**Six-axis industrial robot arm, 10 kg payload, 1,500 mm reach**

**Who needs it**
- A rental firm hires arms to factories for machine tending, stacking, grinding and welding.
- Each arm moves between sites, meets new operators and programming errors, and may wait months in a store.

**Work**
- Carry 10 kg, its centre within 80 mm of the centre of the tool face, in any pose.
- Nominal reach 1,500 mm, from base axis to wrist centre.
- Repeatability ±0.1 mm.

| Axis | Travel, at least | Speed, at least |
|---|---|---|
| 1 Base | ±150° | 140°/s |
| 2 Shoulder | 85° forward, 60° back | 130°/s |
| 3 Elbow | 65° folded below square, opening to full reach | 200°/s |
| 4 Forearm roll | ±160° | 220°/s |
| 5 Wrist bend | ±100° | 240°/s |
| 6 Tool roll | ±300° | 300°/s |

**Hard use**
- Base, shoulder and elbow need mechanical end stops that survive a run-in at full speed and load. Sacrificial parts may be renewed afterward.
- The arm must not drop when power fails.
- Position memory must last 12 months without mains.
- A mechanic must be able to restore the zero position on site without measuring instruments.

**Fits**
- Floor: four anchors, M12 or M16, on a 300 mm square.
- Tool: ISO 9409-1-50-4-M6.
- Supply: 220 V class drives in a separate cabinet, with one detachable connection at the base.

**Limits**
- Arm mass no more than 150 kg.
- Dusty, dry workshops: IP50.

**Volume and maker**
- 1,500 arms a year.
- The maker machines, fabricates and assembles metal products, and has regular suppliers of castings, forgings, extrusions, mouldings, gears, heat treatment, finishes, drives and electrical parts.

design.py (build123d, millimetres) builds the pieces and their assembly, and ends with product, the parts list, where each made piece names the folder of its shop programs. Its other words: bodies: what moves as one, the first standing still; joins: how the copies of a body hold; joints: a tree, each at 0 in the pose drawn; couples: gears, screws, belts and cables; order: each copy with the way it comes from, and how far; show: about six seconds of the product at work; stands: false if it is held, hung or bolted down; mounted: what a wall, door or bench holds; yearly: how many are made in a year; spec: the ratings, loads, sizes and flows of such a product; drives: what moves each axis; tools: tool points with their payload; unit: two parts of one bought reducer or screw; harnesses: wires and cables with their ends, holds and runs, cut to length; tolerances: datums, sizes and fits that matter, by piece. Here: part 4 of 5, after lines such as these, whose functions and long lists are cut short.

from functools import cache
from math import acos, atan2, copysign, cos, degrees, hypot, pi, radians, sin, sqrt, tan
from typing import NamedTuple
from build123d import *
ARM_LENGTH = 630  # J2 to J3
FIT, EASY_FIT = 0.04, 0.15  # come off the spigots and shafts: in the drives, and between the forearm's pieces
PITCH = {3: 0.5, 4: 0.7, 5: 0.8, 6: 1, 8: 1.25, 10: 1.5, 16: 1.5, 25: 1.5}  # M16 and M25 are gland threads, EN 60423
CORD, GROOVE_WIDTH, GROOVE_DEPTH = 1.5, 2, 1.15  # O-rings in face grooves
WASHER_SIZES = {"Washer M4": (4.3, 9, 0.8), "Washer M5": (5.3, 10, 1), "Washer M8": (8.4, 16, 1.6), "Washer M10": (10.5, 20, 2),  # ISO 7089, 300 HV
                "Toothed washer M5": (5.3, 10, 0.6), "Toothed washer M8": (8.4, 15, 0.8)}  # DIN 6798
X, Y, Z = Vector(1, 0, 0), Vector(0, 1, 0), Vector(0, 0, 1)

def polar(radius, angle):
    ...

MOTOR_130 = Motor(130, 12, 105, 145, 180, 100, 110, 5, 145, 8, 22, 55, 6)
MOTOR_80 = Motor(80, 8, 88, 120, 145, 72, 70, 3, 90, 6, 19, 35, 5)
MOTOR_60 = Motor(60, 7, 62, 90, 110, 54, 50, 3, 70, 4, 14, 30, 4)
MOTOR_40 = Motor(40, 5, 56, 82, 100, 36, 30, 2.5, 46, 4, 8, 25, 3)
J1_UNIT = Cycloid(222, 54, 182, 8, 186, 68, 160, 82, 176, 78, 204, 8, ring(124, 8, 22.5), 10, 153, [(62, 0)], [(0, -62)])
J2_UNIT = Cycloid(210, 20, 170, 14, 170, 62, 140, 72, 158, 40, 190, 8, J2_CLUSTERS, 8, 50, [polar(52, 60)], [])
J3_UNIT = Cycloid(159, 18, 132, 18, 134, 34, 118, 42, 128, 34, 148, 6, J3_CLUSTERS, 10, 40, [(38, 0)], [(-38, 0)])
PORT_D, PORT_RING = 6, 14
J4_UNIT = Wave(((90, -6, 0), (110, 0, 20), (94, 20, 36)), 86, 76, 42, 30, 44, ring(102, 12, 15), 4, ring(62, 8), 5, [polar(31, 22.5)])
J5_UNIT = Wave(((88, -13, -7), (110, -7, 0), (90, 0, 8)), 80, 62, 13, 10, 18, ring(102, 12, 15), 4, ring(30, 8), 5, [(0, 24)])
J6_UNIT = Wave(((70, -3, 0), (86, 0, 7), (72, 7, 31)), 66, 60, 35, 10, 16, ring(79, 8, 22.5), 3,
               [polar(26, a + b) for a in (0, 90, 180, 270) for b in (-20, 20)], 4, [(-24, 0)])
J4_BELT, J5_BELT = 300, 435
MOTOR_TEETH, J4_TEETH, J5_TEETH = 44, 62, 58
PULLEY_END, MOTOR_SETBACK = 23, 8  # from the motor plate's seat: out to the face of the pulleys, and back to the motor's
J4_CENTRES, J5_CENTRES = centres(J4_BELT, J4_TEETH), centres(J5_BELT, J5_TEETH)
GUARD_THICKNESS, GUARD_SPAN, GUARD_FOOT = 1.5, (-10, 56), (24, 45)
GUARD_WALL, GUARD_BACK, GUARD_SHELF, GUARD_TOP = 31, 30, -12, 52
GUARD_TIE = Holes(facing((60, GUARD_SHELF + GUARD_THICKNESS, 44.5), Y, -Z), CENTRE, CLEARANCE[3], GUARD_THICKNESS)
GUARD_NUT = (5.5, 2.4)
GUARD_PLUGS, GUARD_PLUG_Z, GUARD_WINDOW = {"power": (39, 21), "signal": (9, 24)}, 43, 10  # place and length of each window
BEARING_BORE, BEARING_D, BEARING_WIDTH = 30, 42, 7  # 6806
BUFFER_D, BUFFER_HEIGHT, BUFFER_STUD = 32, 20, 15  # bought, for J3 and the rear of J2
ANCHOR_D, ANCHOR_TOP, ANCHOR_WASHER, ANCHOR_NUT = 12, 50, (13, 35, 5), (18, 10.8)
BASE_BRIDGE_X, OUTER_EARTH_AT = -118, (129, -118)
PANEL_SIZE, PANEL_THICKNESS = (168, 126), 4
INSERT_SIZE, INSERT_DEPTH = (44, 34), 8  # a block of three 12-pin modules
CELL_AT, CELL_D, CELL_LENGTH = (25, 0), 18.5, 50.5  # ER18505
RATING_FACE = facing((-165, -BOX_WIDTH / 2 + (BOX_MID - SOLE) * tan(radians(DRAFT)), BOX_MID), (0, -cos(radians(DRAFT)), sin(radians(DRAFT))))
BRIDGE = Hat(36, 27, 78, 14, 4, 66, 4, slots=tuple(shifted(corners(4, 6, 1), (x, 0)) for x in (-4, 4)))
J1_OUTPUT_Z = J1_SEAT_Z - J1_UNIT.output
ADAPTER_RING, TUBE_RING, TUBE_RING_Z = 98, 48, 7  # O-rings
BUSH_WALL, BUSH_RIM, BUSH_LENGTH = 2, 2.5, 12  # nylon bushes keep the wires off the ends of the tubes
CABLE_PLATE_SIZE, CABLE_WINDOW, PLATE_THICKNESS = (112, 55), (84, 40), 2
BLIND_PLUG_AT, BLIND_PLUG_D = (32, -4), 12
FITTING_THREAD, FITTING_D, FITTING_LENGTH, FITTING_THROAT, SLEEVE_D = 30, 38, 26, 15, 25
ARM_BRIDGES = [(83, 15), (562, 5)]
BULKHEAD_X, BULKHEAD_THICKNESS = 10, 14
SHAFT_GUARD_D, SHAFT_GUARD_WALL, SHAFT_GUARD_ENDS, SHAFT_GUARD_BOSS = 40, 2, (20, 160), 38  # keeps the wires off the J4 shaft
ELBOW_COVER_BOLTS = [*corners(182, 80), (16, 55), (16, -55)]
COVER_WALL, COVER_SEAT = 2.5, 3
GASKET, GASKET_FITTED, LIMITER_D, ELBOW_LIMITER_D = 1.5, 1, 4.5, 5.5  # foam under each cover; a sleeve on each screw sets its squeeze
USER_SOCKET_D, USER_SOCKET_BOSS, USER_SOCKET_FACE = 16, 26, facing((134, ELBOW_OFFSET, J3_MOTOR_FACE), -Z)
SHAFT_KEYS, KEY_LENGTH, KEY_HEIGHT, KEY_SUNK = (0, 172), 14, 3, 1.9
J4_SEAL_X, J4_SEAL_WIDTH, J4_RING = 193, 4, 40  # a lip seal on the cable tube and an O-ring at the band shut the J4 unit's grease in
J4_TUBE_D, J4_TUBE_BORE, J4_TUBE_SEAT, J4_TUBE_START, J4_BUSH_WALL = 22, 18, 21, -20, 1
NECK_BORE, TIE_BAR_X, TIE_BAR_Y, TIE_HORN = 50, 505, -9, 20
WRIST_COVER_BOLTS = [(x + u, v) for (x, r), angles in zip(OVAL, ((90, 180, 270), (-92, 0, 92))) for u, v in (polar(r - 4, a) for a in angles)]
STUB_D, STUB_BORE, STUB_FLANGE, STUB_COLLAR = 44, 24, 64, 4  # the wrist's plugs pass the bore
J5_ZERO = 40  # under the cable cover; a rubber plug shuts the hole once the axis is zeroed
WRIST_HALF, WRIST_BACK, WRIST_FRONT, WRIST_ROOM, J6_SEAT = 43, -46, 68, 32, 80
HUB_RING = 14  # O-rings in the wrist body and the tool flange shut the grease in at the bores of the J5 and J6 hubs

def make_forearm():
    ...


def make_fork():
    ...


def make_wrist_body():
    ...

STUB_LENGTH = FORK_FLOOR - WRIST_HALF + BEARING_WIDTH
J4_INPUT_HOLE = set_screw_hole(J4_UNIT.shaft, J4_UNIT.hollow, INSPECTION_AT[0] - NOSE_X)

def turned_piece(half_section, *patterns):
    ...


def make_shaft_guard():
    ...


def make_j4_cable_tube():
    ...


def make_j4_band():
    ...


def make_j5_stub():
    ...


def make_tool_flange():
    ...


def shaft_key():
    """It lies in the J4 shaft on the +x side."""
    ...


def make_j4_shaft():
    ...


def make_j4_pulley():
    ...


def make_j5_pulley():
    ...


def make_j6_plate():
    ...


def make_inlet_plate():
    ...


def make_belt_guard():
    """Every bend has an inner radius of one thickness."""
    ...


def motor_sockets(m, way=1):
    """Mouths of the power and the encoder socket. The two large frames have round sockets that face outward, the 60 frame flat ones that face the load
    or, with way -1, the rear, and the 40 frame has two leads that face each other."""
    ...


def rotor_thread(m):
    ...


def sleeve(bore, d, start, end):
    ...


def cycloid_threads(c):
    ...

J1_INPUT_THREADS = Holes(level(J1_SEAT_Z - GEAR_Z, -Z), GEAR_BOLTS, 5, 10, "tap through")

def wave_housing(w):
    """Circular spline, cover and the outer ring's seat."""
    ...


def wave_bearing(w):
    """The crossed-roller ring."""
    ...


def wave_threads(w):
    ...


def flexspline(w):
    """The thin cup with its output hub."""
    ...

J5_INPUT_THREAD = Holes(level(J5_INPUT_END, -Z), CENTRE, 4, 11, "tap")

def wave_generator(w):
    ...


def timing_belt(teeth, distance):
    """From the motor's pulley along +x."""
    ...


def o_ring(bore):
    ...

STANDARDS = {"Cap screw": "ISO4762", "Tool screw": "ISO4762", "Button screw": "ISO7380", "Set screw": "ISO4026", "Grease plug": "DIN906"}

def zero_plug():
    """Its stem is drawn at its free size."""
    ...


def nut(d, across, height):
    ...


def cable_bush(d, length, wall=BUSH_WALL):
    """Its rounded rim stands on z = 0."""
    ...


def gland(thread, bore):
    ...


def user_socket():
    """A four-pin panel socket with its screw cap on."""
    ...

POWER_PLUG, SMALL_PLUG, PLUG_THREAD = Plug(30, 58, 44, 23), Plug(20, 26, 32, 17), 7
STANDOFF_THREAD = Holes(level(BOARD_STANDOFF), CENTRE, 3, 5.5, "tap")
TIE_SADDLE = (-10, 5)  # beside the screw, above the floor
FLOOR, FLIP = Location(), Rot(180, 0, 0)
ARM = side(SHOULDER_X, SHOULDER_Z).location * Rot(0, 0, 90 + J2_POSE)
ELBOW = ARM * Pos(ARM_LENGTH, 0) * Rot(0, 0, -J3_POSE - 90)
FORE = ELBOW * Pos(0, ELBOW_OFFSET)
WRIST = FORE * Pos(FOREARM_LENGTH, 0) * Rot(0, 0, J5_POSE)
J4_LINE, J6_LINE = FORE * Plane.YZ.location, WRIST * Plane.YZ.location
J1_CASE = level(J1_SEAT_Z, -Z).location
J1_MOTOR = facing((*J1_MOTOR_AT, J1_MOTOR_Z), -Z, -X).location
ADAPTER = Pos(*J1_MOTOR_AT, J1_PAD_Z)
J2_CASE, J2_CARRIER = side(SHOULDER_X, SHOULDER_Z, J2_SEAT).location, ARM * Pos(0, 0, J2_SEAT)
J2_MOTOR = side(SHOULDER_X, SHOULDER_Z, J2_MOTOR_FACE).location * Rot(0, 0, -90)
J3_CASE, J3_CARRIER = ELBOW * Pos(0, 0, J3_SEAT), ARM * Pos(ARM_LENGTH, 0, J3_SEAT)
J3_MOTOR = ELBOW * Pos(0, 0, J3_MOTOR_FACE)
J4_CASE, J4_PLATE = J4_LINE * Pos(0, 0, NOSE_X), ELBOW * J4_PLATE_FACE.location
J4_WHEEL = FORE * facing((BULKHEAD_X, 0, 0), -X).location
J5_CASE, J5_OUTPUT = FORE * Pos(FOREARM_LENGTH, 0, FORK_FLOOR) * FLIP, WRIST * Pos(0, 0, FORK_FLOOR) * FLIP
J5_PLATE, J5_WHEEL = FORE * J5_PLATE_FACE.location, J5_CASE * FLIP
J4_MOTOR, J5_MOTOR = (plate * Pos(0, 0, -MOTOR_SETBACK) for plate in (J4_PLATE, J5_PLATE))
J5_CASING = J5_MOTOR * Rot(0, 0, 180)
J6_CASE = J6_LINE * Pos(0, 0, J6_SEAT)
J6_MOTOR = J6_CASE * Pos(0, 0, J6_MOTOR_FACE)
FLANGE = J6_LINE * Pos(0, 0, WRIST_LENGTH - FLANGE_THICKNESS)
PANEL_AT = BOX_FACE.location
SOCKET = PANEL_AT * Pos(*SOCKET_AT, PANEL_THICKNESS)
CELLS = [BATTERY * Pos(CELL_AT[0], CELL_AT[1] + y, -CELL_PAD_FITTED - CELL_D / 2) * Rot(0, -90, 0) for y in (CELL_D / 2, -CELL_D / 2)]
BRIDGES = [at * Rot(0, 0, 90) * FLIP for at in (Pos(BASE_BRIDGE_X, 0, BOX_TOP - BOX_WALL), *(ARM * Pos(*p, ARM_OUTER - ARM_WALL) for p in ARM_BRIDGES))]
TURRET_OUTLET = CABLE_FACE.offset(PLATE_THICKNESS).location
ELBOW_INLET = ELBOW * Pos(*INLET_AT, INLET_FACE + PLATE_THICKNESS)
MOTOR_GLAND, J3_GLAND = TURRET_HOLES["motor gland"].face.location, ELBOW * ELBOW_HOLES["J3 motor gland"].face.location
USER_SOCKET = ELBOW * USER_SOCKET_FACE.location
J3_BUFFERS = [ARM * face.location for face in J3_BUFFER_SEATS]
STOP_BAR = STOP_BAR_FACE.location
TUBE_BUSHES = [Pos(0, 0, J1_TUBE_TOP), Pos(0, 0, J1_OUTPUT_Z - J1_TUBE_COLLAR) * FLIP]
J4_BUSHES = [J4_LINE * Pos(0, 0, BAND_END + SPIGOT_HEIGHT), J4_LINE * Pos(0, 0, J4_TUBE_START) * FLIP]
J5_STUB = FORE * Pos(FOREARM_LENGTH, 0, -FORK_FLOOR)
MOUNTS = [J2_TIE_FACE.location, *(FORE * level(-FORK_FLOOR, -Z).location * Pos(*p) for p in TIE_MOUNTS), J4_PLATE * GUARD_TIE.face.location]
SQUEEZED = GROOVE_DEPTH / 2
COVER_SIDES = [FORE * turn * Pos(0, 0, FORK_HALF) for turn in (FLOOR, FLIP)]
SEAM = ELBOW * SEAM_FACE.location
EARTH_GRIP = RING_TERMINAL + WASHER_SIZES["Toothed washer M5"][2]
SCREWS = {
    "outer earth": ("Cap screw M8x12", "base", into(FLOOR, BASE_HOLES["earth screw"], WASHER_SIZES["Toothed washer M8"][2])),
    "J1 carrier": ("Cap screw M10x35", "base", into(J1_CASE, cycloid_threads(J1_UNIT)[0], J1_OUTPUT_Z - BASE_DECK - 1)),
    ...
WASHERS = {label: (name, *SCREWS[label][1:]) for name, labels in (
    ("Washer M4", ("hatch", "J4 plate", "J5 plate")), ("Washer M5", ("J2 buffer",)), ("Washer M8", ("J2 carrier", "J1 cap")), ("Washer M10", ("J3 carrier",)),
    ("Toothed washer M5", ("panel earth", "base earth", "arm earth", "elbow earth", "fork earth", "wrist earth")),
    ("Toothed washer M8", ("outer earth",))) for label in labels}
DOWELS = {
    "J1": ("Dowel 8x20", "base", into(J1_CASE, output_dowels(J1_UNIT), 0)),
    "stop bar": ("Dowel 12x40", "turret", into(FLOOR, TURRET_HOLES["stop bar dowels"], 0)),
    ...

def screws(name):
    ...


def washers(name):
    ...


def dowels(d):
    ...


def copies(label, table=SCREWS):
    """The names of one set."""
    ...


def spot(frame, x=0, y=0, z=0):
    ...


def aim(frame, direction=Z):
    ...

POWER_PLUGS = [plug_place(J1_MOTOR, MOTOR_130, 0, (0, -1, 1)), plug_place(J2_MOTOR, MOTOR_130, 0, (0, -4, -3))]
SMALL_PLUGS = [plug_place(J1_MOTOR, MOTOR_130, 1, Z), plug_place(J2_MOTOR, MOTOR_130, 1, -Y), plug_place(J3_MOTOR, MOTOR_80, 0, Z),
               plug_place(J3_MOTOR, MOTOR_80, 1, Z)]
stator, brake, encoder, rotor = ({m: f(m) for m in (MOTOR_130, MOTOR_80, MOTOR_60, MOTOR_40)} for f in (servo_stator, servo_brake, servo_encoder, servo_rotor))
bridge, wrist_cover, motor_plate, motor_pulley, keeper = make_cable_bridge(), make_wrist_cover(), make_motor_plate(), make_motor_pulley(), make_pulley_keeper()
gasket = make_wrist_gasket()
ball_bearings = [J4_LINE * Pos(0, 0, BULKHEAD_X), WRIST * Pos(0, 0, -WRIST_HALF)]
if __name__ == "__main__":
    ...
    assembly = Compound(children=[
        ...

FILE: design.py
        *[SEAM * Pos(*at) * turned_piece(sleeve(4.2, ELBOW_LIMITER_D, 0, GASKET_FITTED + COVER_SEAT)) for at in ELBOW_COVER_BOLTS],  # Elbow cover sleeve
        USER_SOCKET * user_socket(),  # User socket-1
        ELBOW_INLET * Pos(0, 0, -PLATE_THICKNESS) * make_inlet_plate(),  # Inlet plate-1
        J3_GLAND * gland(25, 9),  # Elbow gland-1
        *[p * stator[MOTOR_60] for p in (J4_MOTOR, J5_CASING)],  # Servo 60 stator
        *[p * brake[MOTOR_60] for p in (J4_MOTOR, J5_CASING)],  # Servo 60 brake
        *[p * encoder[MOTOR_60] for p in (J4_MOTOR, J5_CASING)],  # Servo 60 encoder
        *[p * rotor[MOTOR_60] for p in (J4_MOTOR, J5_MOTOR)],  # Servo 60 rotor
        *[p * motor_plate for p in (J4_PLATE, J5_PLATE)],  # Motor plate
        *[p * motor_pulley for p in (J4_PLATE, J5_PLATE)],  # Motor pulley
        *[p * Pos(0, 0, PULLEY_END) * keeper for p in (J4_PLATE, J5_PLATE, J5_WHEEL)],  # Pulley keeper

        J4_PLATE * timing_belt(J4_TEETH, J4_CENTRES),  # J4 belt-1
        J4_PLATE * make_belt_guard(),  # Belt guard-1
        MOUNTS[-1] * Pos(0, 0, -GUARD_THICKNESS) * FLIP * nut(3, *GUARD_NUT),  # Nut M3-1
        J4_WHEEL * make_j4_pulley(),  # J4 pulley-1
        J4_LINE * make_j4_shaft(),  # J4 shaft-1
        *[J4_LINE * Pos(0, 0, z) * shaft_key() for z in SHAFT_KEYS],  # Shaft key
        J4_LINE * make_shaft_guard(),  # Shaft guard-1
        J4_LINE * Pos(0, 0, J4_SEAL_X) * turned_piece(sleeve(J4_TUBE_D, J4_UNIT.hollow + 0.2, 0, J4_SEAL_WIDTH)),  # J4 seal-1
        *[p * turned_piece(sleeve(BEARING_BORE, 34, 0, BEARING_WIDTH)) for p in ball_bearings],  # Bearing inner ring
        *[p * turned_piece(sleeve(34 + FIT, BEARING_D, 0, BEARING_WIDTH)) for p in ball_bearings],  # Bearing outer ring
        J4_CASE * wave_housing(J4_UNIT),  # J4 circular spline-1
        J4_CASE * wave_bearing(J4_UNIT),  # J4 roller ring-1
        J4_CASE * flexspline(J4_UNIT),  # J4 flexspline-1
        J4_CASE * wave_generator(J4_UNIT),  # J4 wave generator-1
        J4_LINE * make_j4_band(),  # J4 band-1
        J4_LINE * make_j4_cable_tube(),  # J4 cable tube-1
        *[p * cable_bush(J4_TUBE_BORE, BUSH_LENGTH, J4_BUSH_WALL) for p in J4_BUSHES],  # J4 tube bush
        FORE * make_forearm(),  # Forearm-1
        FORE * make_fork(),  # Fork-1
        *[p * gasket for p in COVER_SIDES],  # Wrist gasket
        *[p * Pos(0, 0, GASKET_FITTED) * wrist_cover for p in COVER_SIDES],  # Wrist cover
        *[p * Pos(*at) * turned_piece(sleeve(3.2, LIMITER_D, 0, GASKET_FITTED + COVER_SEAT)) for p in COVER_SIDES for at in WRIST_COVER_BOLTS],  # Cover sleeve
        J5_PLATE * timing_belt(J5_TEETH, J5_CENTRES),  # J5 belt-1
        J5_WHEEL * make_j5_pulley(),  # J5 pulley-1
        J5_CASE * wave_housing(J5_UNIT),  # J5 circular spline-1
        J5_CASE * wave_bearing(J5_UNIT),  # J5 roller ring-1
        J5_OUTPUT * flexspline(J5_UNIT),  # J5 flexspline-1
        J5_CASE * wave_generator(J5_UNIT),  # J5 wave generator-1
        J5_STUB * make_j5_stub(),  # J5 stub-1
        J5_STUB * Pos(0, 0, -STUB_COLLAR) * FLIP * cable_bush(STUB_BORE, STUB_COLLAR + STUB_LENGTH + 1),  # Stub bush-1
        J5_STUB * Pos(J5_ZERO, 0) * FLIP * zero_plug(),  # Zero hole plug-1
        WRIST * make_wrist_body(),  # Wrist body-1
        J6_LINE * Pos(0, 0, WRIST_FRONT) * make_j6_plate(),  # J6 plate-1
        J6_MOTOR * stator[MOTOR_40],  # Servo 40 stator-1
        J6_MOTOR * brake[MOTOR_40],  # Servo 40 brake-1
        J6_MOTOR * encoder[MOTOR_40],  # Servo 40 encoder-1
        J6_MOTOR * rotor[MOTOR_40],  # Servo 40 rotor-1
        J6_CASE * wave_housing(J6_UNIT),  # J6 circular spline-1
        J6_CASE * wave_bearing(J6_UNIT),  # J6 roller ring-1
        J6_CASE * flexspline(J6_UNIT),  # J6 flexspline-1
        J6_CASE * wave_generator(J6_UNIT),  # J6 wave generator-1
        FLANGE * make_tool_flange(),  # Tool flange-1
        J1_CASE * Pos(0, 0, SQUEEZED) * o_ring(J1_UNIT.spigot + 3),  # J1 case O-ring-1
        J2_CASE * Pos(0, 0, SQUEEZED) * o_ring(J2_UNIT.spigot + 3),  # J2 case O-ring-1
        J3_CASE * Pos(0, 0, SQUEEZED) * o_ring(J3_UNIT.spigot + 3),  # J3 case O-ring-1
        J1_CASE * Pos(0, 0, J1_UNIT.output - SQUEEZED) * o_ring(J1_UNIT.seal),  # J1 carrier O-ring-1
        J2_CASE * Pos(0, 0, J2_UNIT.output - SQUEEZED) * o_ring(J2_UNIT.seal),  # J2 carrier O-ring-1
        J3_CASE * Pos(0, 0, J3_UNIT.output - SQUEEZED) * o_ring(J3_UNIT.seal),  # J3 carrier O-ring-1
        *[p * Pos(0, 0, -SQUEEZED) * o_ring(MOTOR_130.pilot + 4) for p in (J1_MOTOR, J2_MOTOR)],  # Servo 130 O-ring
        ADAPTER * Pos(0, 0, SQUEEZED) * o_ring(ADAPTER_RING),  # Adapter O-ring-1
        Pos(0, 0, J1_OUTPUT_Z + TUBE_RING_Z) * o_ring(TUBE_RING),  # Tube O-ring-1
        J3_MOTOR * Pos(0, 0, -SQUEEZED) * o_ring(MOTOR_80.pilot + 4),  # Servo 80 O-ring-1
        *[p * Pos(*c.ports[0], c.output - SQUEEZED) * o_ring(PORT_RING) for p, c in ((J1_CASE, J1_UNIT), (J3_CARRIER, J3_UNIT))],  # Port O-ring
        J4_CASE * Pos(0, 0, J4_UNIT.output - SQUEEZED) * o_ring(J4_RING),  # Band O-ring-1
        *[p * Pos(0, 0, w.output + SQUEEZED) * o_ring(HUB_RING) for p, w in ((J5_OUTPUT, J5_UNIT), (J6_CASE, J6_UNIT))],  # Hub O-ring
        *dowels(5),  # Dowel 5x12
        *dowels(8),  # Dowel 8x20
        *dowels(12),  # Dowel 12x40
        *washers("Washer M4"),  # Washer M4
        *washers("Washer M5"),  # Washer M5
        *washers("Washer M8"),  # Washer M8
        *washers("Washer M10"),  # Washer M10
        *washers("Toothed washer M5"),  # Toothed washer M5
        *washers("Toothed washer M8"),  # Toothed washer M8
        *screws("Button screw M3x5"),  # Button screw M3x5
        *screws("Button screw M3x6"),  # Button screw M3x6
        *screws("Button screw M3x8"),  # Button screw M3x8
        *screws("Button screw M3x10"),  # Button screw M3x10
        *screws("Button screw M4x8"),  # Button screw M4x8
        *screws("Button screw M4x10"),  # Button screw M4x10
        *screws("Button screw M4x12"),  # Button screw M4x12
        *screws("Button screw M5x6"),  # Button screw M5x6
        *screws("Button screw M5x10"),  # Button screw M5x10
        *screws("Button screw M5x12"),  # Button screw M5x12
        *screws("Button screw M6x16"),  # Button screw M6x16
        *screws("Cap screw M3x12"),  # Cap screw M3x12
        *screws("Cap screw M4x8"),  # Cap screw M4x8
        *screws("Cap screw M4x10"),  # Cap screw M4x10
        *screws("Cap screw M4x12"),  # Cap screw M4x12
        *screws("Cap screw M4x14"),  # Cap screw M4x14
        *screws("Cap screw M4x16"),  # Cap screw M4x16
        *screws("Cap screw M4x30"),  # Cap screw M4x30
        *screws("Cap screw M5x16"),  # Cap screw M5x16
        *screws("Cap screw M5x20"),  # Cap screw M5x20
        *screws("Cap screw M5x25"),  # Cap screw M5x25
        *screws("Cap screw M6x20"),  # Cap screw M6x20
        *screws("Cap screw M6x30"),  # Cap screw M6x30
        *screws("Cap screw M8x12"),  # Cap screw M8x12
        *screws("Cap screw M8x16"),  # Cap screw M8x16
        *screws("Cap screw M8x25"),  # Cap screw M8x25
        *screws("Cap screw M8x30"),  # Cap screw M8x30
        *screws("Cap screw M8x35"),  # Cap screw M8x35
        *screws("Cap screw M8x70"),  # Cap screw M8x70
        *screws("Cap screw M10x25"),  # Cap screw M10x25
        *screws("Cap screw M10x35"),  # Cap screw M10x35
        *screws("Cap screw M10x45"),  # Cap screw M10x45
        *screws("Grease plug M10x8"),  # Grease plug M10x8
        *screws("Set screw M4x6"),  # Set screw M4x6
        *screws("Set screw M6x16"),  # Set screw M6x16
        *screws("Tool screw M6x12"),  # Tool screw M6x12
    ])


# ---------------------------------------------------------------- wiring
# The cabinet, which is not part of the arm, holds the six drives and the two-channel stop circuit: a stop cuts the drives and drops the brakes.
# It fuses each rail, and its cable plugs into the base socket. Earth wires of 1.5 mm2 bond panel, base, upper arm, elbow, fork and wrist body,
# one ring to a screw (0.05 ohm to the wrist). Forearm, band and J4 tube are screwed or pressed to the fork on bare faces. Each motor has its own earth core. Rails:
#   motor phases, 220 V from drives 1 to 6: 7.5, 7.5, 4.5, 1.5, 1.5 and 1 A, each with its earth, through the power insert
#   brakes, 24 V from each drive's brake output: 0.9, 0.9, 0.5, 0.3, 0.3 and 0.3 A, through the power insert
#   encoders, 5 V 0.1 A and an RS-485 pair from each drive, in screened twisted pairs through the signal insert
#   encoder memory, 3.6 V 0.6 mA from two cells through the battery board: 8 Ah last 13000 h without mains, and are renewed every year
#   user signals, 24 V 0.5 A, from the signal insert to the socket on the elbow
PHASES = {1: ("AWG16", 7.5, 0.9), 2: ("AWG16", 7.5, 0.9), 3: ("AWG18", 4.5, 0.5), 4: ("AWG22", 1.5, 0.3), 5: ("AWG22", 1.5, 0.3), 6: ("AWG24", 1, 0.3)}
POWER_CORES = (("U", "red"), ("V", "white"), ("W", "black"), ("PE", "green-yellow"), ("BK+", "brown"), ("BK-", "blue"))
ENCODER_CORES = (("5V", "red"), ("0V", "black"), ("SD+", "blue"), ("SD-", "violet"))
BATTERY_CORES = (("VBAT", "orange"), ("GND", "grey"))
USER_CORES = (("USER 24V", "brown"), ("USER IN", "white"), ("USER 0V", "blue"), ("USER OUT", "black"))


def power_wire(axis, k):
    """Net, size and current of a motor's k-th power core."""
    (size, amps, brake_amps), (core, colour) = PHASES[axis], POWER_CORES[k]
    size = "AWG24" if k > 3 else min(size, "AWG18") if core == "PE" else size
    return "PE" if core == "PE" else f"J{axis} {core}", f"{size} flex {colour}", (amps, amps, amps, 0, brake_amps, brake_amps)[k]


def power_wires(axis, start, end):
    """start, end: the plug and its first pin."""
    (a, i), (b, j) = start, end
    return [[net, f"{a}.{i + k}", f"{b}.{j + k}", size, amps] for k, (net, size, amps) in ((k, power_wire(axis, k)) for k in range(6))]


def axis_wires(axis, power, battery):
    (a, i), (b, j) = battery
    return power_wires(axis, *power) + [[net, f"{a}.{i + k}", f"{b}.{j + k}", f"AWG26 flex {colour}", 0.001] for k, (net, colour) in enumerate(BATTERY_CORES)]


def encoder_cable(axis, start, end):
    """start, end: the plug, its first pin and its screen's pin."""
    cores = [[f"J{axis} {core}", str(start[1] + k), str(end[1] + k), colour, 0.1 if k < 2 else 0.01] for k, (core, colour) in enumerate(ENCODER_CORES)]
    return {"kind": "4x0.14 screened twisted robot cable", "d": 3.5, "from": start[0], "to": end[0],
            "cores": [*cores, ["SCREEN", str(start[2]), str(end[2]), "grey", 0]]}


# Where the arm's harness ends for each axis: power plug and first pin, encoder plug and first pin. J5 and J6 go on in the forearm's harness.
ARM_ENDS = {**{axis: (f"motor {axis}", 1, f"encoder {axis}", 1) for axis in (1, 2, 3, 4)}, 5: ("fore power", 1, "fore signal", 1), 6: ("fore power", 7, "fore signal", 8)}
EARTH_WIRE = "1.5 mm2 flex green-yellow"


def main_wires():
    wires = [["PE", *ends, EARTH_WIRE] for ends in (("power.37", "base earth.1"), ("power.38", "arm earth.1"), ("panel bond.1", "panel earth.1"),
                                                    ("arm bond.1", "elbow earth.1"))]
    for axis, (motor, first, coder, pin) in ARM_ENDS.items():
        wires += axis_wires(axis, (("power", 6 * axis - 5), (motor, first)), (("battery", 2 * axis - 1), (coder, pin + 4)))
    return wires + [[net, f"signal.{25 + k}", f"user.{k + 1}", f"AWG26 flex {colour}", 0.5] for k, (net, colour) in enumerate(USER_CORES)]


def earth_ring(label, leaves, k=0):
    place = SCREWS[label][2][k]
    return {"on": copies(label)[k], "by": "ring M5", "at": spot(place, z=-EARTH_GRIP), "out": leaves, "row": aim(place), "after": f"@{label} {k + 1}"}


def elbow_plugs(other, way):
    """Under the elbow cover the harness parts, so that the J4 belt, which goes round it, can be changed. The plugs' ears snap into the belt guard's shelf."""
    return {f"fore {kind}": {"on": "Belt guard-1", "by": by, "mates": f"{other}.fore {kind}", "out": aim(J4_PLATE, Y * way), "row": aim(J4_PLATE, X),
                             "at": spot(J4_PLATE, GUARD_PLUGS[kind][0], GUARD_SHELF - 2, GUARD_PLUG_Z), "after": copies("belt guard")[-1]}
            for kind, by in (("power", "Micro-Fit 2x6"), ("signal", "Micro-Fit 2x7"))}


def cheek_plugs(other, way):
    """J6's power and its encoder have a plug pair each, between two ties under the cable cover."""
    return {f"wrist {kind}": {"on": "Fork-1", "by": by, "mates": f"{other}.wrist {kind}", "at": spot(FORE, 652, y, -62), "out": aim(FORE, X * way), "row": aim(FORE, Y)}
            for kind, by, y in (("power", "Micro-Fit 2x3", 20), ("signal", "Micro-Fit 2x4", 36))}


def cheek_tie(k):
    return {"tie": f"Tie mount-{k}", "at": spot(MOUNTS[k - 1], 0, TIE_SADDLE[0], TIE_SADDLE[1] + 4), "along": aim(FORE, X)}


def motor_lead(part, socket):
    return {"on": f"Servo 40 {part}-1", "by": "lead", "at": spot(J6_MOTOR, *motor_sockets(MOTOR_40)[socket]), "out": aim(J6_MOTOR, (-Z, Z)[socket]),
            "row": aim(J6_MOTOR, Y), "pitch": (2, 1)[socket]}


def round_plug(on, drawn, by, place, p):
    return {"on": on, "drawn": drawn, "by": by, "at": spot(place, p.reach, 0, p.height), "out": aim(place, X), "fitted_in_place": True}


def flat_plug(copy, motor, socket, way=1):
    return {"on": f"Servo 60 encoder-{copy}", "by": ("Micro-Fit 2x3", "Micro-Fit 2x4")[socket], "at": spot(motor, *motor_sockets(MOTOR_60, way)[socket]),
            "out": aim(motor, Z * way), "row": aim(motor, Y)}


def j5_plug(socket):
    """The J5 motor's sockets face the cable cover, where its plugs stand clear of the fork's floor."""
    return {**flat_plug(2, J5_CASING, socket, -1), "after": copies("J5 plate")[-1]}


def insert_end(copy, k, pins):
    return {"on": "Socket housing-1", "drawn": f"Socket insert-{copy}", "by": f"heavy-duty {pins}", "amps": 10, "keyed": "coding pins",
            "at": spot(SOCKET, k * INSERT_SIZE[0] / 2, 0, -INSERT_DEPTH), "out": aim(SOCKET, -Z), "fitted_in_place": True}


LOOP_COVER = "conduit 19"


def covered(cover, *via):
    return {"via": list(via), "cover": cover}


def j1_loop(way):
    """Half a turn round the axis on the base's floor, and up the tube. The cores lie loose here, so that each twists by itself."""
    return [[x, way * y, z] for x, y, z in ((-75, 14, 92), (-50, 62, 62), (10, 84, 36), (52, 52, 28), (28, 16, 44), (2, 8, 100), (0, 8, 170), (0, 8, 300))]


# The harnesses are crimped, pinned and tested on the bench. The arm's is fed in from the base; its housings pass the 30 mm bores of the cable plate,
# the inlet plate and their lock nuts while these are still unscrewed. The round plugs' shells, the base socket's frame, and the split glands,
# fittings and conduits close round it afterward, and each earth screw goes in after its ring.
MAIN_HARNESS = {
    "name": "Arm", "after": "Inlet plate-1",
    "ends": {
        "power": insert_end(1, 1, 38), "signal": insert_end(2, -1, 36),  # pins 37 and 38 are the frame's earth terminals
        "battery": {"board": "Battery board-1", "ref": "J3"},
        "panel earth": earth_ring("panel earth", aim(PANEL_AT, -X)), "elbow earth": earth_ring("elbow earth", aim(SEAM, X)),
        "arm earth": earth_ring("arm earth", aim(ARM, (-1, 0.6, 0))), "arm bond": earth_ring("arm earth", aim(ARM, (-0.5, 1, 0)), 1),
        "base earth": earth_ring("base earth", [*polar(1, 150), 0]), "panel bond": earth_ring("base earth", [*polar(1, 210), 0], 1),
        "motor 1": round_plug("Servo 130 brake-1", "Plug M23-1", "M23 6", POWER_PLUGS[0], POWER_PLUG),
        "motor 2": round_plug("Servo 130 brake-2", "Plug M23-2", "M23 6", POWER_PLUGS[1], POWER_PLUG),
        "motor 3": round_plug("Servo 80 brake-1", "Plug M17-3", "M17 6", SMALL_PLUGS[2], SMALL_PLUG),
        "encoder 1": round_plug("Servo 130 encoder-1", "Plug M17-1", "M17 8", SMALL_PLUGS[0], SMALL_PLUG),
        "encoder 2": round_plug("Servo 130 encoder-2", "Plug M17-2", "M17 8", SMALL_PLUGS[1], SMALL_PLUG),
        "encoder 3": round_plug("Servo 80 encoder-1", "Plug M17-4", "M17 8", SMALL_PLUGS[3], SMALL_PLUG),
        "motor 4": flat_plug(1, J4_MOTOR, 0), "encoder 4": flat_plug(1, J4_MOTOR, 1),
        "user": {"on": "User socket-1", "by": "solder", "at": spot(USER_SOCKET, z=-9), "out": aim(USER_SOCKET, -Z), "row": aim(USER_SOCKET, X), "pitch": 2},
        **elbow_plugs("Forearm", 1),
    },
    "holds": {
        "base": {"tie": "Cable bridge-1", "at": spot(BRIDGES[0], z=BRIDGE.height + 15), "along": list(X)},
        "gland": {"by": "Turret gland-1", "at": spot(MOTOR_GLAND, z=3), "along": aim(MOTOR_GLAND)},
        "pad": {"tie": "Tie mount-1", "at": spot(MOUNTS[0], 0, TIE_SADDLE[0], TIE_SADDLE[1] + 5), "along": list(X)},
        "outlet": {"by": "Sleeve fitting-1", "at": spot(TURRET_OUTLET, z=-2), "along": aim(TURRET_OUTLET)},
        "arm low": {"tie": "Cable bridge-2", "at": spot(BRIDGES[1], z=BRIDGE.height / 2), "along": aim(ARM, X)},
        "arm high": {"tie": "Cable bridge-3", "at": spot(BRIDGES[2], z=BRIDGE.height / 2), "along": aim(ARM, X)},
        "inlet": {"by": "Sleeve fitting-2", "at": spot(ELBOW_INLET, z=-2), "along": aim(ELBOW_INLET, -Z)},
        "guard": {"tie": "Shaft guard-1", "at": spot(FORE, 105, *polar(SHAFT_GUARD_D / 2 + 5, 75)), "along": aim(FORE, X)},
        "J3 gland": {"by": "Elbow gland-1", "at": spot(J3_GLAND, z=3), "along": aim(J3_GLAND)},
    },
    "runs": [
        ["power", 150, "base"], ["signal", 150, "base"], ["panel earth", 175, "base"],
        covered("sleeve", "battery", 260, [-170, 50, 45], [-130, 55, 60], [-165, 30, 85], "base"),  # long enough to lay the hatch down beside the base
        ["base", 125, [-88, 8, 96], "base earth"], ["base", 125, [-88, -8, 96], "panel bond"],
        ["base", 670, *j1_loop(1), [-25, 2, 365], "gland"],
        covered("sleeve", "gland", 120, "motor 1"), covered("sleeve", "gland", 130, "encoder 1"),
        covered("sleeve", "gland", 320, [-115, 50, 390], [-100, 130, 335], [-55, 158, 308], "pad"),
        covered("sleeve", "pad", 135, "motor 2"), covered("sleeve", "pad", 125, "encoder 2"),
        ["base", 630, *j1_loop(-1), "outlet"],
        covered(LOOP_COVER, "outlet", 375, [8, -110, 352], [45, -150, 345], [90, -178, 372], [112, -176, 420], [118, -155, 465], "arm low"),
        ["arm low", 110, spot(ARM, 50, -10, 134), "arm earth"], ["arm low", 110, spot(ARM, 45, 8, 138), spot(ARM, 22, -20, 128), "arm bond"],
        covered("braid", "arm low", 490, spot(ARM, 200, 21, 122), spot(ARM, 440, 24, 122), spot(ARM, 515, 16, 141), "arm high"),
        covered(LOOP_COVER, "arm high", 350, spot(ARM, 630, 15, 150), spot(ARM, 690, 5, 180), spot(ARM, 700, -50, 172), spot(ARM, 660, -105, 150), "inlet"),
        covered("braid", "inlet", 90, "guard"),
        covered("braid", "guard", 180, spot(FORE, 132, -10, 26), spot(FORE, 122, -36, 8), spot(FORE, 96, -34, -25), "J3 gland"),
        covered("sleeve", "J3 gland", 85, "motor 3"), covered("sleeve", "J3 gland", 130, "encoder 3"),
        covered("sleeve", "guard", 150, spot(FORE, 135, -8, 24), spot(FORE, 148, -27, 0), spot(FORE, 138, -8, -28), "user"),
        covered("sleeve", "inlet", 150, spot(ELBOW, 45, 140, 42), spot(ELBOW, 38, 112, 30), spot(ELBOW, 65, 110, 10), "motor 4"),
        covered("sleeve", "inlet", 150, spot(ELBOW, 48, 118, 36), spot(ELBOW, 42, 112, 0), spot(ELBOW, 65, 110, -20), "encoder 4"),
        covered("sleeve", "inlet", 150, spot(ELBOW, 18, 102, 42), spot(ELBOW, -22, 108, 38), "fore power"),
        covered("sleeve", "inlet", 155, spot(ELBOW, 18, 105, 48), spot(ELBOW, -24, 122, 42), "fore signal"),
        ["inlet", 140, spot(ELBOW, 18, 104, 50), spot(ELBOW, -18, 112, 47), "elbow earth"],
    ],
    "wires": main_wires(),
    "cables": [encoder_cable(axis, ("signal", 4 * axis - 3, 28 + axis), (coder, pin, pin + 6)) for axis, (_, _, coder, pin) in ARM_ENDS.items()],
}
J5_ENCODER = encoder_cable(5, ("fore signal", 1, 7), ("jacket", 1, 7))
FOREARM_HARNESS = {
    "name": "Forearm", "after": copies("belt guard")[-1],
    "ends": {**elbow_plugs("Arm", -1), "motor 5": j5_plug(0), "encoder 5": j5_plug(1), **cheek_plugs("Wrist", -1),
             "elbow bond": earth_ring("elbow earth", aim(SEAM, Y), 1), "fork earth": earth_ring("fork earth", aim(FORE, X)),
             "jacket": {"by": "strip", "body": "forearm", "at": spot(FORE, 566, 9, -76), "along": aim(FORE, -X)}},  # loose cores turn from here into the plug
    "holds": {
        "guard": {"tie": "Tie mount-5", "at": spot(FORE, BULKHEAD_X - GUARD_TIE.face.origin.Z), "along": aim(FORE, X)},
        "neck": {"tie": "Fork-1", "at": spot(FORE, TIE_BAR_X + TIE_HORN - 5), "along": aim(FORE, X)},
        "cheek": cheek_tie(2), "floor": cheek_tie(4),
    },
    "runs": [
        covered("sleeve", "fore power", 110, spot(ELBOW, -45, 105, -38), spot(ELBOW, -62, 88, -12), "guard"),
        covered("sleeve", "fore signal", 145, spot(ELBOW, -48, 122, -44), spot(ELBOW, -68, 90, -16), "guard"),
        ["elbow bond", 60, spot(ELBOW, -58, 80, 10), "guard"],
        covered("braid", "guard", 567, spot(FORE, 120), spot(FORE, 250), spot(FORE, 290), "neck"),
        covered("braid", "neck", 150, spot(FORE, 536, -22, -25), spot(FORE, 552, -26, -56), spot(FORE, 585, -35, -63), "floor"),
        covered("sleeve", "floor", 145, spot(FORE, 640, -22, -70), spot(FORE, 620, -10, -76), spot(FORE, 570, -9, -78), "motor 5"),
        covered("sleeve", "floor", 140, spot(FORE, 648, -12, -68), spot(FORE, 622, 11, -76), "jacket"), ["jacket", 28, "encoder 5"],
        ["floor", 46, "fork earth"],
        covered("braid", "neck", 150, spot(FORE, 536, 22, -25), spot(FORE, 552, 26, -56), spot(FORE, 585, 37, -63), "cheek"),
        ["cheek", 31, "wrist power"], ["cheek", 24, "wrist signal"],
    ],
    "wires": [*axis_wires(5, (("fore power", 1), ("motor 5", 1)), (("fore signal", 5), ("encoder 5", 5))),
              *axis_wires(6, (("fore power", 7), ("wrist power", 1)), (("fore signal", 12), ("wrist signal", 5))),
              *([net, f"jacket.{pin}", f"encoder 5.{pin}", f"AWG26 flex {colour}", amps] for net, _, pin, colour, amps in J5_ENCODER["cores"]),
              ["PE", "elbow bond.1", "fork earth.1", EARTH_WIRE]],
    "cables": [J5_ENCODER, encoder_cable(6, ("fore signal", 8, 14), ("wrist signal", 1, 7))],
}
# The J6 motor's leads are tied to it, pass the bushed stub with the wrist body's earth wire, and twist in a loose braid as J5 turns.
# The encoder's are single cores and a thin screened data pair, which bear the bend that the wrist cover leaves room for.
WRIST_WAY = [spot(J5_STUB, *polar(r, angle), z) for r, angle, z in ((38, 120, -17), (16, 105, -23), (2, 90, -6))]
J6_ENCODER = encoder_cable(6, ("wrist signal", 1, 7), ("encoder", 1, 7))
J6_SUPPLY, J6_DATA = J6_ENCODER["cores"][:2], J6_ENCODER["cores"][2:]
WRIST_HARNESS = {
    "name": "Wrist", "after": copies("fork ties")[-1],
    "ends": {**cheek_plugs("Forearm", 1), "motor": motor_lead("stator", 0), "encoder": motor_lead("encoder", 1),
             "fork bond": earth_ring("fork earth", aim(FORE, X), 1), "wrist earth": earth_ring("wrist earth", aim(WRIST, (0, 0.4, 1)))},
    "holds": {"cheek": cheek_tie(3),
              "casing": {"tie": "Servo 40 brake-1", "at": spot(WRIST, -10, MOTOR_40.frame / 2 + 4, 6), "along": aim(WRIST, -X), "after": copies("J6 motor")[-1]}},
    "runs": [["wrist power", 31, "cheek"], ["wrist signal", 24, "cheek"], ["fork bond", 70, spot(FORE, 662, 8, -58), "cheek"],
             covered("braid", "cheek", 155, *WRIST_WAY, spot(WRIST, 8, 22, -18), "casing"),
             ["casing", 125, spot(WRIST, -24, 22, -4), spot(WRIST, -12, 28, -10), spot(WRIST, 30, 29, -4), "wrist earth"],  # it is screwed on before the drive goes in
             ["casing", 90, spot(WRIST, -23, 25, 14), spot(WRIST, -10, 24, 21), spot(WRIST, 15, 25, 15), "motor"], ["casing", 19, "encoder"]],
    "wires": [*axis_wires(6, (("wrist power", 1), ("motor", 1)), (("wrist signal", 5), ("encoder", 5))),
              *([net, f"wrist signal.{pin}", f"encoder.{pin}", f"AWG26 flex {colour}", amps] for net, _, pin, colour, amps in J6_SUPPLY),
              ["PE", "fork bond.1", "wrist earth.1", EARTH_WIRE]],
    "cables": [{**J6_ENCODER, "kind": "2x0.08 screened twisted robot cable", "d": 2.2, "cores": J6_DATA}],
}
CELL_LEADS = [{
    "name": f"Cell {k}", "after": "Plug M17-4",
    "ends": {"cell": {"on": f"Encoder cell-{k}", "by": "lead", "at": spot(place, z=CELL_LENGTH / 2), "out": aim(place), "row": aim(place, X), "pitch": 3},
             "board": {"board": "Battery board-1", "ref": f"J{k}", "keyed": "by label; either cell works in either socket"}},
    "runs": [["cell", 40 + 20 * k, "board"]],
    "wires": [[f"CELL{k}", "cell.1", "board.1", "AWG26 red", 0.001], ["GND", "cell.2", "board.2", "AWG26 black", 0.001]],
} for k, place in enumerate(CELLS, 1)]


# ---------------------------------------------------------------- the product
RED, BLACK = "#bd0a1e paint", "#1c1c1e paint"
MADE = {
    "Base": ("ductile iron", BLACK), "Turret": ("aluminium A356", RED), "Upper arm": ("aluminium A356", RED), "Elbow housing": ("aluminium A356", RED),
    "Forearm": ("aluminium A356", RED), "Fork": ("aluminium A356", RED), "Wrist body": ("aluminium A356", RED),
    "Elbow cover": ("ABS V0", "black plastic"), "Wrist cover": ("ABS V0", "black plastic"),
    "J4 band": ("aluminium 6061-T6", BLACK), "Motor adapter": ("aluminium 6061-T6", "aluminium"), "J6 plate": ("aluminium 6061-T6", "dark grey aluminium"),
    "Motor pulley": ("aluminium 6061-T6", "aluminium"), "J4 pulley": ("aluminium 6061-T6", "aluminium"), "J5 pulley": ("aluminium 6061-T6", "aluminium"),
    "Tool flange": ("steel C45", "blackened steel"), "J5 stub": ("steel C45", "blackened steel"), "J4 shaft": ("steel C45", "blackened steel"),
    "J1 cable tube": ("steel C45", "blackened steel"), "J4 cable tube": ("stainless steel 304", "stainless steel"), "Stop bar": ("steel C45", "blackened steel"),
    "J1 pinion": ("case-hardening steel 16MnCr5", "steel"), "Centre gear": ("alloy steel 42CrMo4", "steel"),
    "Connector panel": ("steel DC01", BLACK), "Cable plate": ("steel DC01", BLACK), "Inlet plate": ("steel DC01", BLACK), "Floor cover": ("steel DC01", BLACK),
    "Rating plate": ("aluminium 5052-H32", "#303234 paint"), "Motor plate": ("aluminium 6061-T6", "aluminium"), "Pulley keeper": ("steel DC01", "zinc steel"),
    "Pinion keeper": ("steel DC01", "zinc steel"), "Cable bridge": ("steel DC01", "zinc steel"), "Cell strap": ("steel DC01", "zinc steel"),
    "Stop pin": ("alloy steel 42CrMo4", "blackened steel"), "Stop cap": ("TPU", "#d8c452 plastic"), "Wrist gasket": ("foam", "black rubber"),
    "Battery board": ("FR4", "green plastic"), "Battery hatch": ("steel DC01", BLACK), "Belt guard": ("steel DC01", "zinc steel"),
    "Shaft guard": ("aluminium 6063-T6", "aluminium"), "J2 front buffer": ("TPU", "#c4b476 plastic"), "Elbow gasket": ("foam", "black rubber"),
}


def tapped(*patterns):
    return [{"male": False, "d": h.d, "pitch": h.pitch, "from": spot(h.face.location, x, y), "to": spot(h.face.location, x, y, -h.depth)}
            for h in patterns for x, y in h.at]


def gland_thread(d, length, male=True, pitch=1.5):
    return [{"male": male, "d": d, "pitch": pitch, "from": [0, 0, 0], "to": [0, 0, -length]}]


def bought(name, material, finish, grams, threads=()):
    return {"bought": name, "material": material, "finish": finish, "grams": grams, **({"threads": threads} if threads else {})}


def servo_pieces(m, rating, grams):
    name = f"AC servo motor, {m.frame} frame, 220 V {rating} 3000 rpm, with 24 V brake and absolute encoder"
    if m.frame > 60:
        name += ", oil-tight shaft"  # the shafts of J1 to J3 run in their reducers' grease, so these motors have a lip seal
    power, coder = ([{"male": True, "d": p.thread, "pitch": 1, "from": list(at), "to": list(at + X * PLUG_THREAD)}] * (m.frame > 60)
                    for p, at in zip((POWER_PLUG if m is MOTOR_130 else SMALL_PLUG, SMALL_PLUG), motor_sockets(m)))
    return {f"Servo {m.frame} stator": bought(name, "aluminium", BLACK, round(0.56 * grams)),
            f"Servo {m.frame} brake": bought(name, "steel", BLACK, round(0.18 * grams), power),
            f"Servo {m.frame} encoder": bought(name, "aluminium", "dark grey paint", round(0.04 * grams), coder),
            f"Servo {m.frame} rotor": bought(name, "steel", "steel", round(0.22 * grams), tapped(rotor_thread(m)))}


def cycloid_pieces(axis, c, name, case, carrier, bearing, gear):
    return {f"{axis} reducer case": bought(name, "steel", "steel", case),
            f"{axis} reducer carrier": bought(name, "steel", "steel", carrier, tapped(*cycloid_threads(c))),
            f"{axis} main bearing": bought(name, "steel", "chrome", bearing), f"{axis} output seal": bought(name, "rubber NBR", "black rubber", 25),
            f"{axis} reducer input": bought(name, "steel", "steel", gear, tapped(J1_INPUT_THREADS) if c is J1_UNIT else ()),
            f"{axis} case O-ring": {"bought": f"ORING {c.spigot + 3}x{CORD}"}, f"{axis} carrier O-ring": {"bought": f"ORING {c.seal}x{CORD}"}}


def wave_pieces(axis, w, name, grams, *input_threads):
    return {f"{axis} circular spline": bought(name, "steel", "steel", round(0.45 * grams)), f"{axis} roller ring": bought(name, "steel", "chrome", round(0.05 * grams)),
            f"{axis} flexspline": bought(name, "steel", "steel", round(0.3 * grams), tapped(wave_threads(w))),
            f"{axis} wave generator": bought(name, "steel", "steel", round(0.2 * grams), tapped(*input_threads))}


J1_UNIT_NAME = "hollow cycloidal reducer, size 50C, 32.54:1, 490 N m"
SOCKET_NAME = "heavy-duty bulkhead connector, size 24B, with a hinged frame and six 12-pin crimp modules, 250 V 10 A"
BLACK_SCREWS = [SCREWS[label][0] for label in ("tool", "J1 cap", "stop bar")]
PIECES = {
    **{name: {"folder": name.lower().replace(" ", "_"), "material": material, "finish": finish} for name, (material, finish) in MADE.items()},
    **servo_pieces(MOTOR_130, "1.8 kW 5.7 N m", 8600), **servo_pieces(MOTOR_80, "1 kW 3.2 N m", 3700),
    **servo_pieces(MOTOR_60, "200 W 0.64 N m", 1400), **servo_pieces(MOTOR_40, "100 W 0.32 N m", 700),
    **cycloid_pieces("J1", J1_UNIT, J1_UNIT_NAME, 5400, 8400, 330, 1400), "J1 input bearing": bought(J1_UNIT_NAME, "steel", "chrome", 105),
    **cycloid_pieces("J2", J2_UNIT, "cycloidal reducer, size 80, 121:1, 784 N m", 3700, 8300, 330, 550),
    **cycloid_pieces("J3", J3_UNIT, "compact cycloidal reducer, size 42N, 81:1, 412 N m", 1550, 4400, 160, 500),

    **wave_pieces("J4", J4_UNIT, "hollow strain wave reducer, size 25, 50:1, 39 N m", 1450, J4_INPUT_HOLE),
    **wave_pieces("J5", J5_UNIT, "flat strain wave reducer with input shaft, size 25, 50:1, 27 N m", 1200, J5_INPUT_THREAD),
    **wave_pieces("J6", J6_UNIT, "strain wave reducer, size 17, 50:1, 16 N m", 700),
    "Servo 130 O-ring": {"bought": f"ORING {MOTOR_130.pilot + 4}x{CORD}"}, "Servo 80 O-ring": {"bought": f"ORING {MOTOR_80.pilot + 4}x{CORD}"},
    "Tube seal": bought("radial shaft seal 50 x 62 x 7, NBR", "rubber NBR", "black rubber", 14),
    "Bearing inner ring": bought("ball bearing 6806-2RS, 30 x 42 x 7", "steel", "chrome", 9),
    "Bearing outer ring": bought("ball bearing 6806-2RS, 30 x 42 x 7", "steel", "chrome", 17),
    "J4 belt": bought(f"timing belt HTD {J4_BELT}-3M-6", "rubber CR", "black rubber", 5),
    "J5 belt": bought(f"timing belt HTD {J5_BELT}-3M-6", "rubber CR", "black rubber", 7),
    **{name: bought("polyurethane buffer 32 x 20 with stud M8", "TPU", "#c4b476 plastic", 32, gland_thread(8, BUFFER_STUD, pitch=PITCH[8]))
       for name in ("J2 rear buffer", "J3 buffer")},
    "Buffer sleeve": bought("spacer sleeve 5.2 x 7 x 8", "steel", "zinc steel", 1.1), "Nut M3": {"bought": "ISO4032 M3", "finish": "zinc steel"},
    "Elbow cover sleeve": bought("spacer sleeve 4.2 x 5.5 x 4", "brass", "chrome", 0.3),
    "Zero hole plug": bought("push-in sealing plug for a 6 bore", "rubber NBR", "black rubber", 0.4),
    "J4 tube bush": bought("push-in cable bush for an 18 bore", "PA6", "black plastic", 1),
    "J4 seal": bought("radial shaft seal 22 x 30 x 4, FKM", "rubber FKM", "black rubber", 3), "Band O-ring": {"bought": f"ORING {J4_RING}x{CORD}"},
    "Port O-ring": {"bought": f"ORING {PORT_RING}x{CORD}"}, "Shaft key": bought("parallel key DIN 6885-3, 5 x 3 x 14", "steel", "steel", 1.5),
    "Tube bush": bought("push-in cable bush for a 44 bore", "PA6", "black plastic", 5), "Stub bush": bought("push-in cable bush for a 24 bore", "PA6", "black plastic", 4),
    "Anchor stud": bought(f"floor anchor M{ANCHOR_D}", "steel", "zinc steel", 44, gland_thread(ANCHOR_D, 30, pitch=1.75)),
    "Anchor nut": {"bought": f"ISO4032 M{ANCHOR_D}", "finish": "zinc steel"},
    "Anchor washer": bought(f"hardened heavy washer DIN 6340 M{ANCHOR_D}", "steel", "zinc steel", 33),
    **{name: {"bought": f"ISO2338 {name.split()[-1]}"} for name, *_ in DOWELS.values()},
    "Dowel 12x40": bought("hardened dowel pin ISO 8734, 12 m6 x 40", "steel", "steel", 35),  # shut in between two blind holes
    **{name: bought(f"toothed lock washer DIN 6798 {name.split()[-1]}", "spring steel", "zinc steel", 0.7 if "M8" in name else 0.25) if "Toothed" in name
       else {"bought": f"ISO7089 {name.split()[-1]}", "finish": "blackened steel"} for name in WASHER_SIZES},
    "Adapter O-ring": {"bought": f"ORING {ADAPTER_RING}x{CORD}"}, "Tube O-ring": {"bought": f"ORING {TUBE_RING}x{CORD}"},
    "Hub O-ring": {"bought": f"ORING {HUB_RING}x{CORD}"},
    "Cover sleeve": bought("spacer sleeve 3.2 x 4.5 x 4", "brass", "chrome", 0.3), "Cell pad": bought("self-adhesive foam pad 45 x 35 x 3", "foam", "black rubber", 0.7),
    "Socket housing": bought(SOCKET_NAME, "aluminium", "grey paint", 140), "Socket insert": bought(SOCKET_NAME, "PC", "light grey plastic", 45),
    **{f"Plug M{p.thread}": bought(f"angled M{p.thread} plug, IP65", "zinc", "dark grey paint", grams,
                                   [{"male": False, "d": p.thread, "pitch": 1, "from": [0, 0, 0], "to": [0, 0, PLUG_THREAD]}])
       for p, grams in ((POWER_PLUG, 130), (SMALL_PLUG, 55))},
    "Sleeve fitting": bought("split conduit fitting 25, M30 x 1.5", "PA6", "black plastic", 22, gland_thread(FITTING_THREAD, 8)),
    "Fitting nut": bought("lock nut M30 x 1.5", "PA6", "black plastic", 2, gland_thread(FITTING_THREAD, 4, False)),
    "Blind gland": bought("sealed cable gland M12 x 1.5", "PA6", "black plastic", 3, gland_thread(BLIND_PLUG_D, 8)),
    "Blind gland nut": bought("lock nut M12 x 1.5", "PA6", "black plastic", 1, gland_thread(BLIND_PLUG_D, 4, False)),
    "Turret gland": bought("split cable gland M25 x 1.5, insert 14", "PA6", "black plastic", 14, gland_thread(25, 8)),
    "Elbow gland": bought("split cable gland M25 x 1.5, insert 9", "PA6", "black plastic", 14, gland_thread(25, 8)),
    "User socket": bought("panel socket 16 mm, 4 pins, 5 A, with cap", "zinc", "black plastic", 20, gland_thread(USER_SOCKET_D, 9)),
    "Tie mount": bought("screw-down cable tie mount, M3", "PA6", "white plastic", 1), "Tie pin": bought("spring pin 6 x 80", "spring steel", "blackened steel", 11),
    "Standoff": bought("hexagon spacer M3 x 8, male and female", "brass", "brass", 1.5,
                       [*tapped(STANDOFF_THREAD), {"male": True, "d": 3, "pitch": 0.5, "from": [0, 0, 0], "to": [0, 0, -PANEL_THICKNESS]}]),
    "Encoder cell": bought("primary cell ER18505 3.6 V 4 Ah with leads, sleeved", "PVC", "#6a3fa0 plastic", 30),
    **{name: {"bought": f"{STANDARDS[name.rpartition(' ')[0]]} {name.split()[-1]}", "finish": "blackened steel" if name in BLACK_SCREWS else "zinc steel"}
       for name, *_ in SCREWS.values()},
    "Grease plug M10x8": bought("taper screw plug DIN 906 M10 x 1", "steel", "zinc steel", 3.5, gland_thread(10, 8, pitch=1)),
}


def servo(m, copy=1, parts=("stator", "brake", "encoder", "rotor")):
    return [f"Servo {m.frame} {part}-{copy}" for part in parts]


def casing(m, copy=1):
    return servo(m, copy)[:3]


def case_side(axis):
    return [f"{axis} reducer case-1", f"{axis} main bearing-1", f"{axis} main bearing-2", f"{axis} output seal-1"]


def cycloid(axis):
    return [*case_side(axis), f"{axis} reducer carrier-1", f"{axis} reducer input-1"]


def wave(axis):
    return [f"{axis} {part}-1" for part in ("circular spline", "roller ring", "flexspline", "wave generator")]


def numbered(name, count, first=1):
    return [f"{name}-{first + k}" for k in range(count)]


BODIES = {
    "base": ["Base-1"],
    "turret": ["Turret-1", *case_side("J1"), *case_side("J2"), "J1 case O-ring-1", "J2 case O-ring-1", "Tube seal-1", "Motor adapter-1", "Adapter O-ring-1", *casing(MOTOR_130),
               *casing(MOTOR_130, 2), "Servo 130 O-ring-1", "Servo 130 O-ring-2", "Plug M23-1", "Plug M23-2", "Plug M17-1", "Plug M17-2", "Stop pin-1", "Stop cap-1",
               "Stop bar-1", "J2 front buffer-1", "J2 rear buffer-1", "Cable plate-1", "Sleeve fitting-1", "Fitting nut-1", "Blind gland-1", "Blind gland nut-1",
               "Turret gland-1", "Tie mount-1", *numbered("Buffer sleeve", 2)],
    "upper arm": ["Upper arm-1", "J2 reducer carrier-1", "J3 reducer carrier-1", "J2 carrier O-ring-1", "J3 carrier O-ring-1", "Cable bridge-2", "Cable bridge-3",
                  "Port O-ring-2", *numbered("J3 buffer", 2)],
    "elbow": ["Elbow housing-1", *case_side("J3"), "J3 case O-ring-1", *casing(MOTOR_80), "Servo 80 O-ring-1", "Plug M17-3", "Plug M17-4", "Elbow cover-1",
              "User socket-1", "Inlet plate-1", "Sleeve fitting-2", "Fitting nut-2", "Elbow gland-1", "Tie mount-5", "Nut M3-1", *casing(MOTOR_60),
              "Elbow gasket-1", *numbered("Elbow cover sleeve", len(ELBOW_COVER_BOLTS)),
              "Motor plate-1", "J4 belt-1", "Belt guard-1", "Shaft guard-1", "Bearing outer ring-1", *wave("J4")[:2]],
    "forearm": ["Forearm-1", "J4 flexspline-1", "J4 band-1", "J4 cable tube-1", "Fork-1", "Wrist cover-1", "Wrist cover-2", *casing(MOTOR_60, 2), "Motor plate-2",
                "J5 belt-1", *wave("J5")[:2], "J5 stub-1", "Bearing inner ring-2", *numbered("Tie mount", 3, 2), *numbered("Wrist gasket", 2),
                *numbered("Cover sleeve", 2 * len(WRIST_COVER_BOLTS)), "Band O-ring-1", "Stub bush-1", *numbered("J4 tube bush", 2), "Zero hole plug-1"],
    "wrist": ["Wrist body-1", "J5 flexspline-1", "Hub O-ring-1", "Bearing outer ring-2", "J6 plate-1", *casing(MOTOR_40), *wave("J6")[:2]],
    "flange": ["Tool flange-1", "J6 flexspline-1", "Hub O-ring-2"],
    "J1 gear": ["J1 reducer input-1", "Centre gear-1"],
    "J1 rotor": ["Servo 130 rotor-1", "J1 pinion-1", "Pinion keeper-1"],
    "J2 rotor": ["Servo 130 rotor-2", "J2 reducer input-1"],
    "J3 rotor": ["Servo 80 rotor-1", "J3 reducer input-1"],
    "J4 shaft": ["J4 shaft-1", "J4 pulley-1", "J4 wave generator-1", "Bearing inner ring-1", "J4 seal-1", *numbered("Shaft key", 2)],
    "J4 rotor": ["Servo 60 rotor-1", "Motor pulley-1", "Pulley keeper-1"],
    "J5 input": ["J5 wave generator-1", "J5 pulley-1", "Pulley keeper-3"],
    "J5 rotor": ["Servo 60 rotor-2", "Motor pulley-2", "Pulley keeper-2"],
    "J6 rotor": ["Servo 40 rotor-1", "J6 wave generator-1"],
}
for table in (SCREWS, WASHERS, DOWELS):
    for label, (_, body, _) in table.items():
        BODIES[body] += copies(label, table)


def hinge(name, on, moves, frame, limits=None, pose=0):
    return {"name": name, "type": "hinge", "on": on, "moves": moves, "at": spot(frame), "axis": aim(frame),
            **({"range": [limit - pose for limit in limits]} if limits else {})}


def put(names, frame=None, way=Z, travel=150):
    return {"put": [names] if isinstance(names, str) else names, **({"from": aim(frame, way), "travel": travel} if frame is not None else {})}


def drive_in(label, travel=150):
    return put(copies(label), SCREWS[label][2][0], Z, travel)


def with_washers(label, travel=150):
    return [put(copies(label, WASHERS), SCREWS[label][2][0], Z, travel), drive_in(label, travel)]


def earth(label, travel=150):
    """Each screw, with its toothed washer on it, goes through its ring once the harness lies."""
    return [step for k, (name, toothed, place) in enumerate(zip(copies(label), copies(label, WASHERS), SCREWS[label][2]), 1)
            for step in (group(f"{label} {k}", put(name), put(toothed, place, -Z)), put(f"@{label} {k}", place, Z, travel))]


def press_dowel(label):
    return put(copies(label, DOWELS), DOWELS[label][2][0])


def one_by_one(label, travel):
    return [put(name, place, Z, travel) for name, place in zip(copies(label), SCREWS[label][2])]


def thread_in(names, frame, *moves):
    return {**put(names), "path": [list(Vector(spot(frame, *move)) - frame.position) for move in moves]}


def group(name, *steps):
    return {"group": name, "steps": list(steps)}


def belt_motor(axis, copy, frame, keeper_screw):
    return group(f"{axis} motor", put(servo(MOTOR_60, copy)), put(f"Motor plate-{copy}", frame), drive_in(f"{axis} motor"),
                 put(f"Motor pulley-{copy}", frame), put(f"Pulley keeper-{copy}", frame), drive_in(keeper_screw))


def close_wrist(copy, label):
    place, count = COVER_SIDES[copy - 1], len(WRIST_COVER_BOLTS)
    return [put(f"Wrist gasket-{copy}", place), put(f"Wrist cover-{copy}", place), put(numbered("Cover sleeve", count, count * (copy - 1) + 1), place), drive_in(label)]


def slip_on(belt):
    return {**put(belt), "in_place": "wound"}


ORDER = [
    put("Base-1"), put("Rating plate-1", RATING_FACE.location), drive_in("rating plate"), *with_washers("outer earth"), drive_in("J1 drain"),
    thread_in("Cable bridge-1", FLOOR, (-BASE_BRIDGE_X, 0, 0), (0, 0, -150)), drive_in("base bridge"),
    group("J1 tube", put("J1 cable tube-1"), put("Tube O-ring-1", FLOOR, Z, 200), *(put(f"Tube bush-{k}", place) for k, place in enumerate(TUBE_BUSHES, 1))),
    group("J1 reducer", put([*cycloid("J1"), "J1 input bearing-1", "J1 input bearing-2"]), press_dowel("J1"), put("Centre gear-1", FLOOR), drive_in("centre gear"),
          put("@J1 tube", FLOOR, -Z, 200), drive_in("J1 tube"), put("J1 case O-ring-1", FLOOR), put(["J1 carrier O-ring-1", "Port O-ring-1"], FLOOR, -Z)),
    group("turret", put("Turret-1"), put("Stop pin-1", FLOOR, -Z), drive_in("stop pin"), put("Stop cap-1", FLOOR, -Z), *with_washers("J1 cap"),
          press_dowel("stop bar"), put("Tube seal-1", FLOOR, -Z), put("@J1 reducer", FLOOR, -Z), drive_in("J1 case"), drive_in("J1 grease")),
    put("@turret", FLOOR), drive_in("J1 carrier", 200),
    put("Adapter O-ring-1", FLOOR, Z, 300), put("Motor adapter-1", FLOOR, Z, 300), drive_in("adapter", 300),
    group("J1 motor", put(servo(MOTOR_130)), put("Servo 130 O-ring-1", J1_MOTOR), put("J1 pinion-1", J1_MOTOR), put("Pinion keeper-1", J1_MOTOR), drive_in("pinion")),
    put("@J1 motor", FLOOR, Z, 330), drive_in("J1 motor", 300),  # the mesh is set before these are drawn tight
    put("J2 case O-ring-1", J2_CASE), put(cycloid("J2"), J2_CASE), drive_in("J2 case"), press_dowel("J2"),
    put("Servo 130 O-ring-2", J2_MOTOR, -Z, 200), put(servo(MOTOR_130, 2), J2_MOTOR, -Z, 250), drive_in("J2 motor", 220), drive_in("J2 input"),
    drive_in("J2 outlet", 220),
    group("stop bar", put("Stop bar-1"), put("J2 front buffer-1", STOP_BAR), put(numbered("Buffer sleeve", 2), STOP_BAR, X), *with_washers("J2 buffer")),
    put("@stop bar", J2_CASE), drive_in("stop bar"), put("J2 rear buffer-1", FLOOR), put("Tie mount-1", MOUNTS[0]), drive_in("turret tie"),
    put("J2 carrier O-ring-1", ARM),
    group("upper arm", put("Upper arm-1"), thread_in("Cable bridge-2", ARM, (-ARM_BRIDGES[0][0], 0, 0), (0, 0, 80)),
          thread_in("Cable bridge-3", ARM, (ARM_LENGTH - ARM_BRIDGES[1][0], 0, 0), (0, 0, 80)), drive_in("arm bridges"), drive_in("arm grease"),
          *(put(f"J3 buffer-{k}", place) for k, place in enumerate(J3_BUFFERS, 1)), drive_in("hub")),
    put("@upper arm", ARM), *with_washers("J2 carrier"),
    group("J4 shaft", put("J4 shaft-1"), put("Shaft key-2", FORE, Y)),
    group("J4 unit", put(wave("J4")), put("J4 seal-1", FORE, -X), put("@J4 shaft", FORE, -X), drive_in("J4 input"), press_dowel("J4")),
    group("elbow", put("Elbow housing-1"), put("Shaft guard-1", FORE, -X, 260), put("J3 case O-ring-1", ELBOW), put(cycloid("J3"), ELBOW), drive_in("J3 case"),
          put("Servo 80 O-ring-1", ELBOW, -Z), put(servo(MOTOR_80), ELBOW, -Z), drive_in("J3 motor", 180), drive_in("J3 input", 180),
          press_dowel("J3"), put(["J3 carrier O-ring-1", "Port O-ring-2"], ELBOW),
          put("@J4 unit", FORE, X, 260), drive_in("J4 unit"), put(["Bearing inner ring-1", "Bearing outer ring-1"], FORE, -X),
          put("Shaft key-1", FORE, Y), thread_in("J4 pulley-1", FORE, (-30, 0, 0), (-80, 100, 0)), drive_in("J4 pulley"),
          drive_in("inspection"), drive_in("J3 outlet")),
    put("@elbow", ELBOW, -Z), *with_washers("J3 carrier"),
    group("band", put("J4 band-1"), put("J4 cable tube-1", FORE, -X), put("J4 tube bush-1", FORE, X), press_dowel("root")),
    put("Band O-ring-1", FORE, X), put("@band", FORE, X, 300), drive_in("band"), put("J4 tube bush-2", FORE, -X),
    put("Forearm-1", FORE, X), drive_in("forearm root", 280),
    group("tool flange", put("Tool flange-1"), put("Hub O-ring-2", J6_LINE, -Z)),
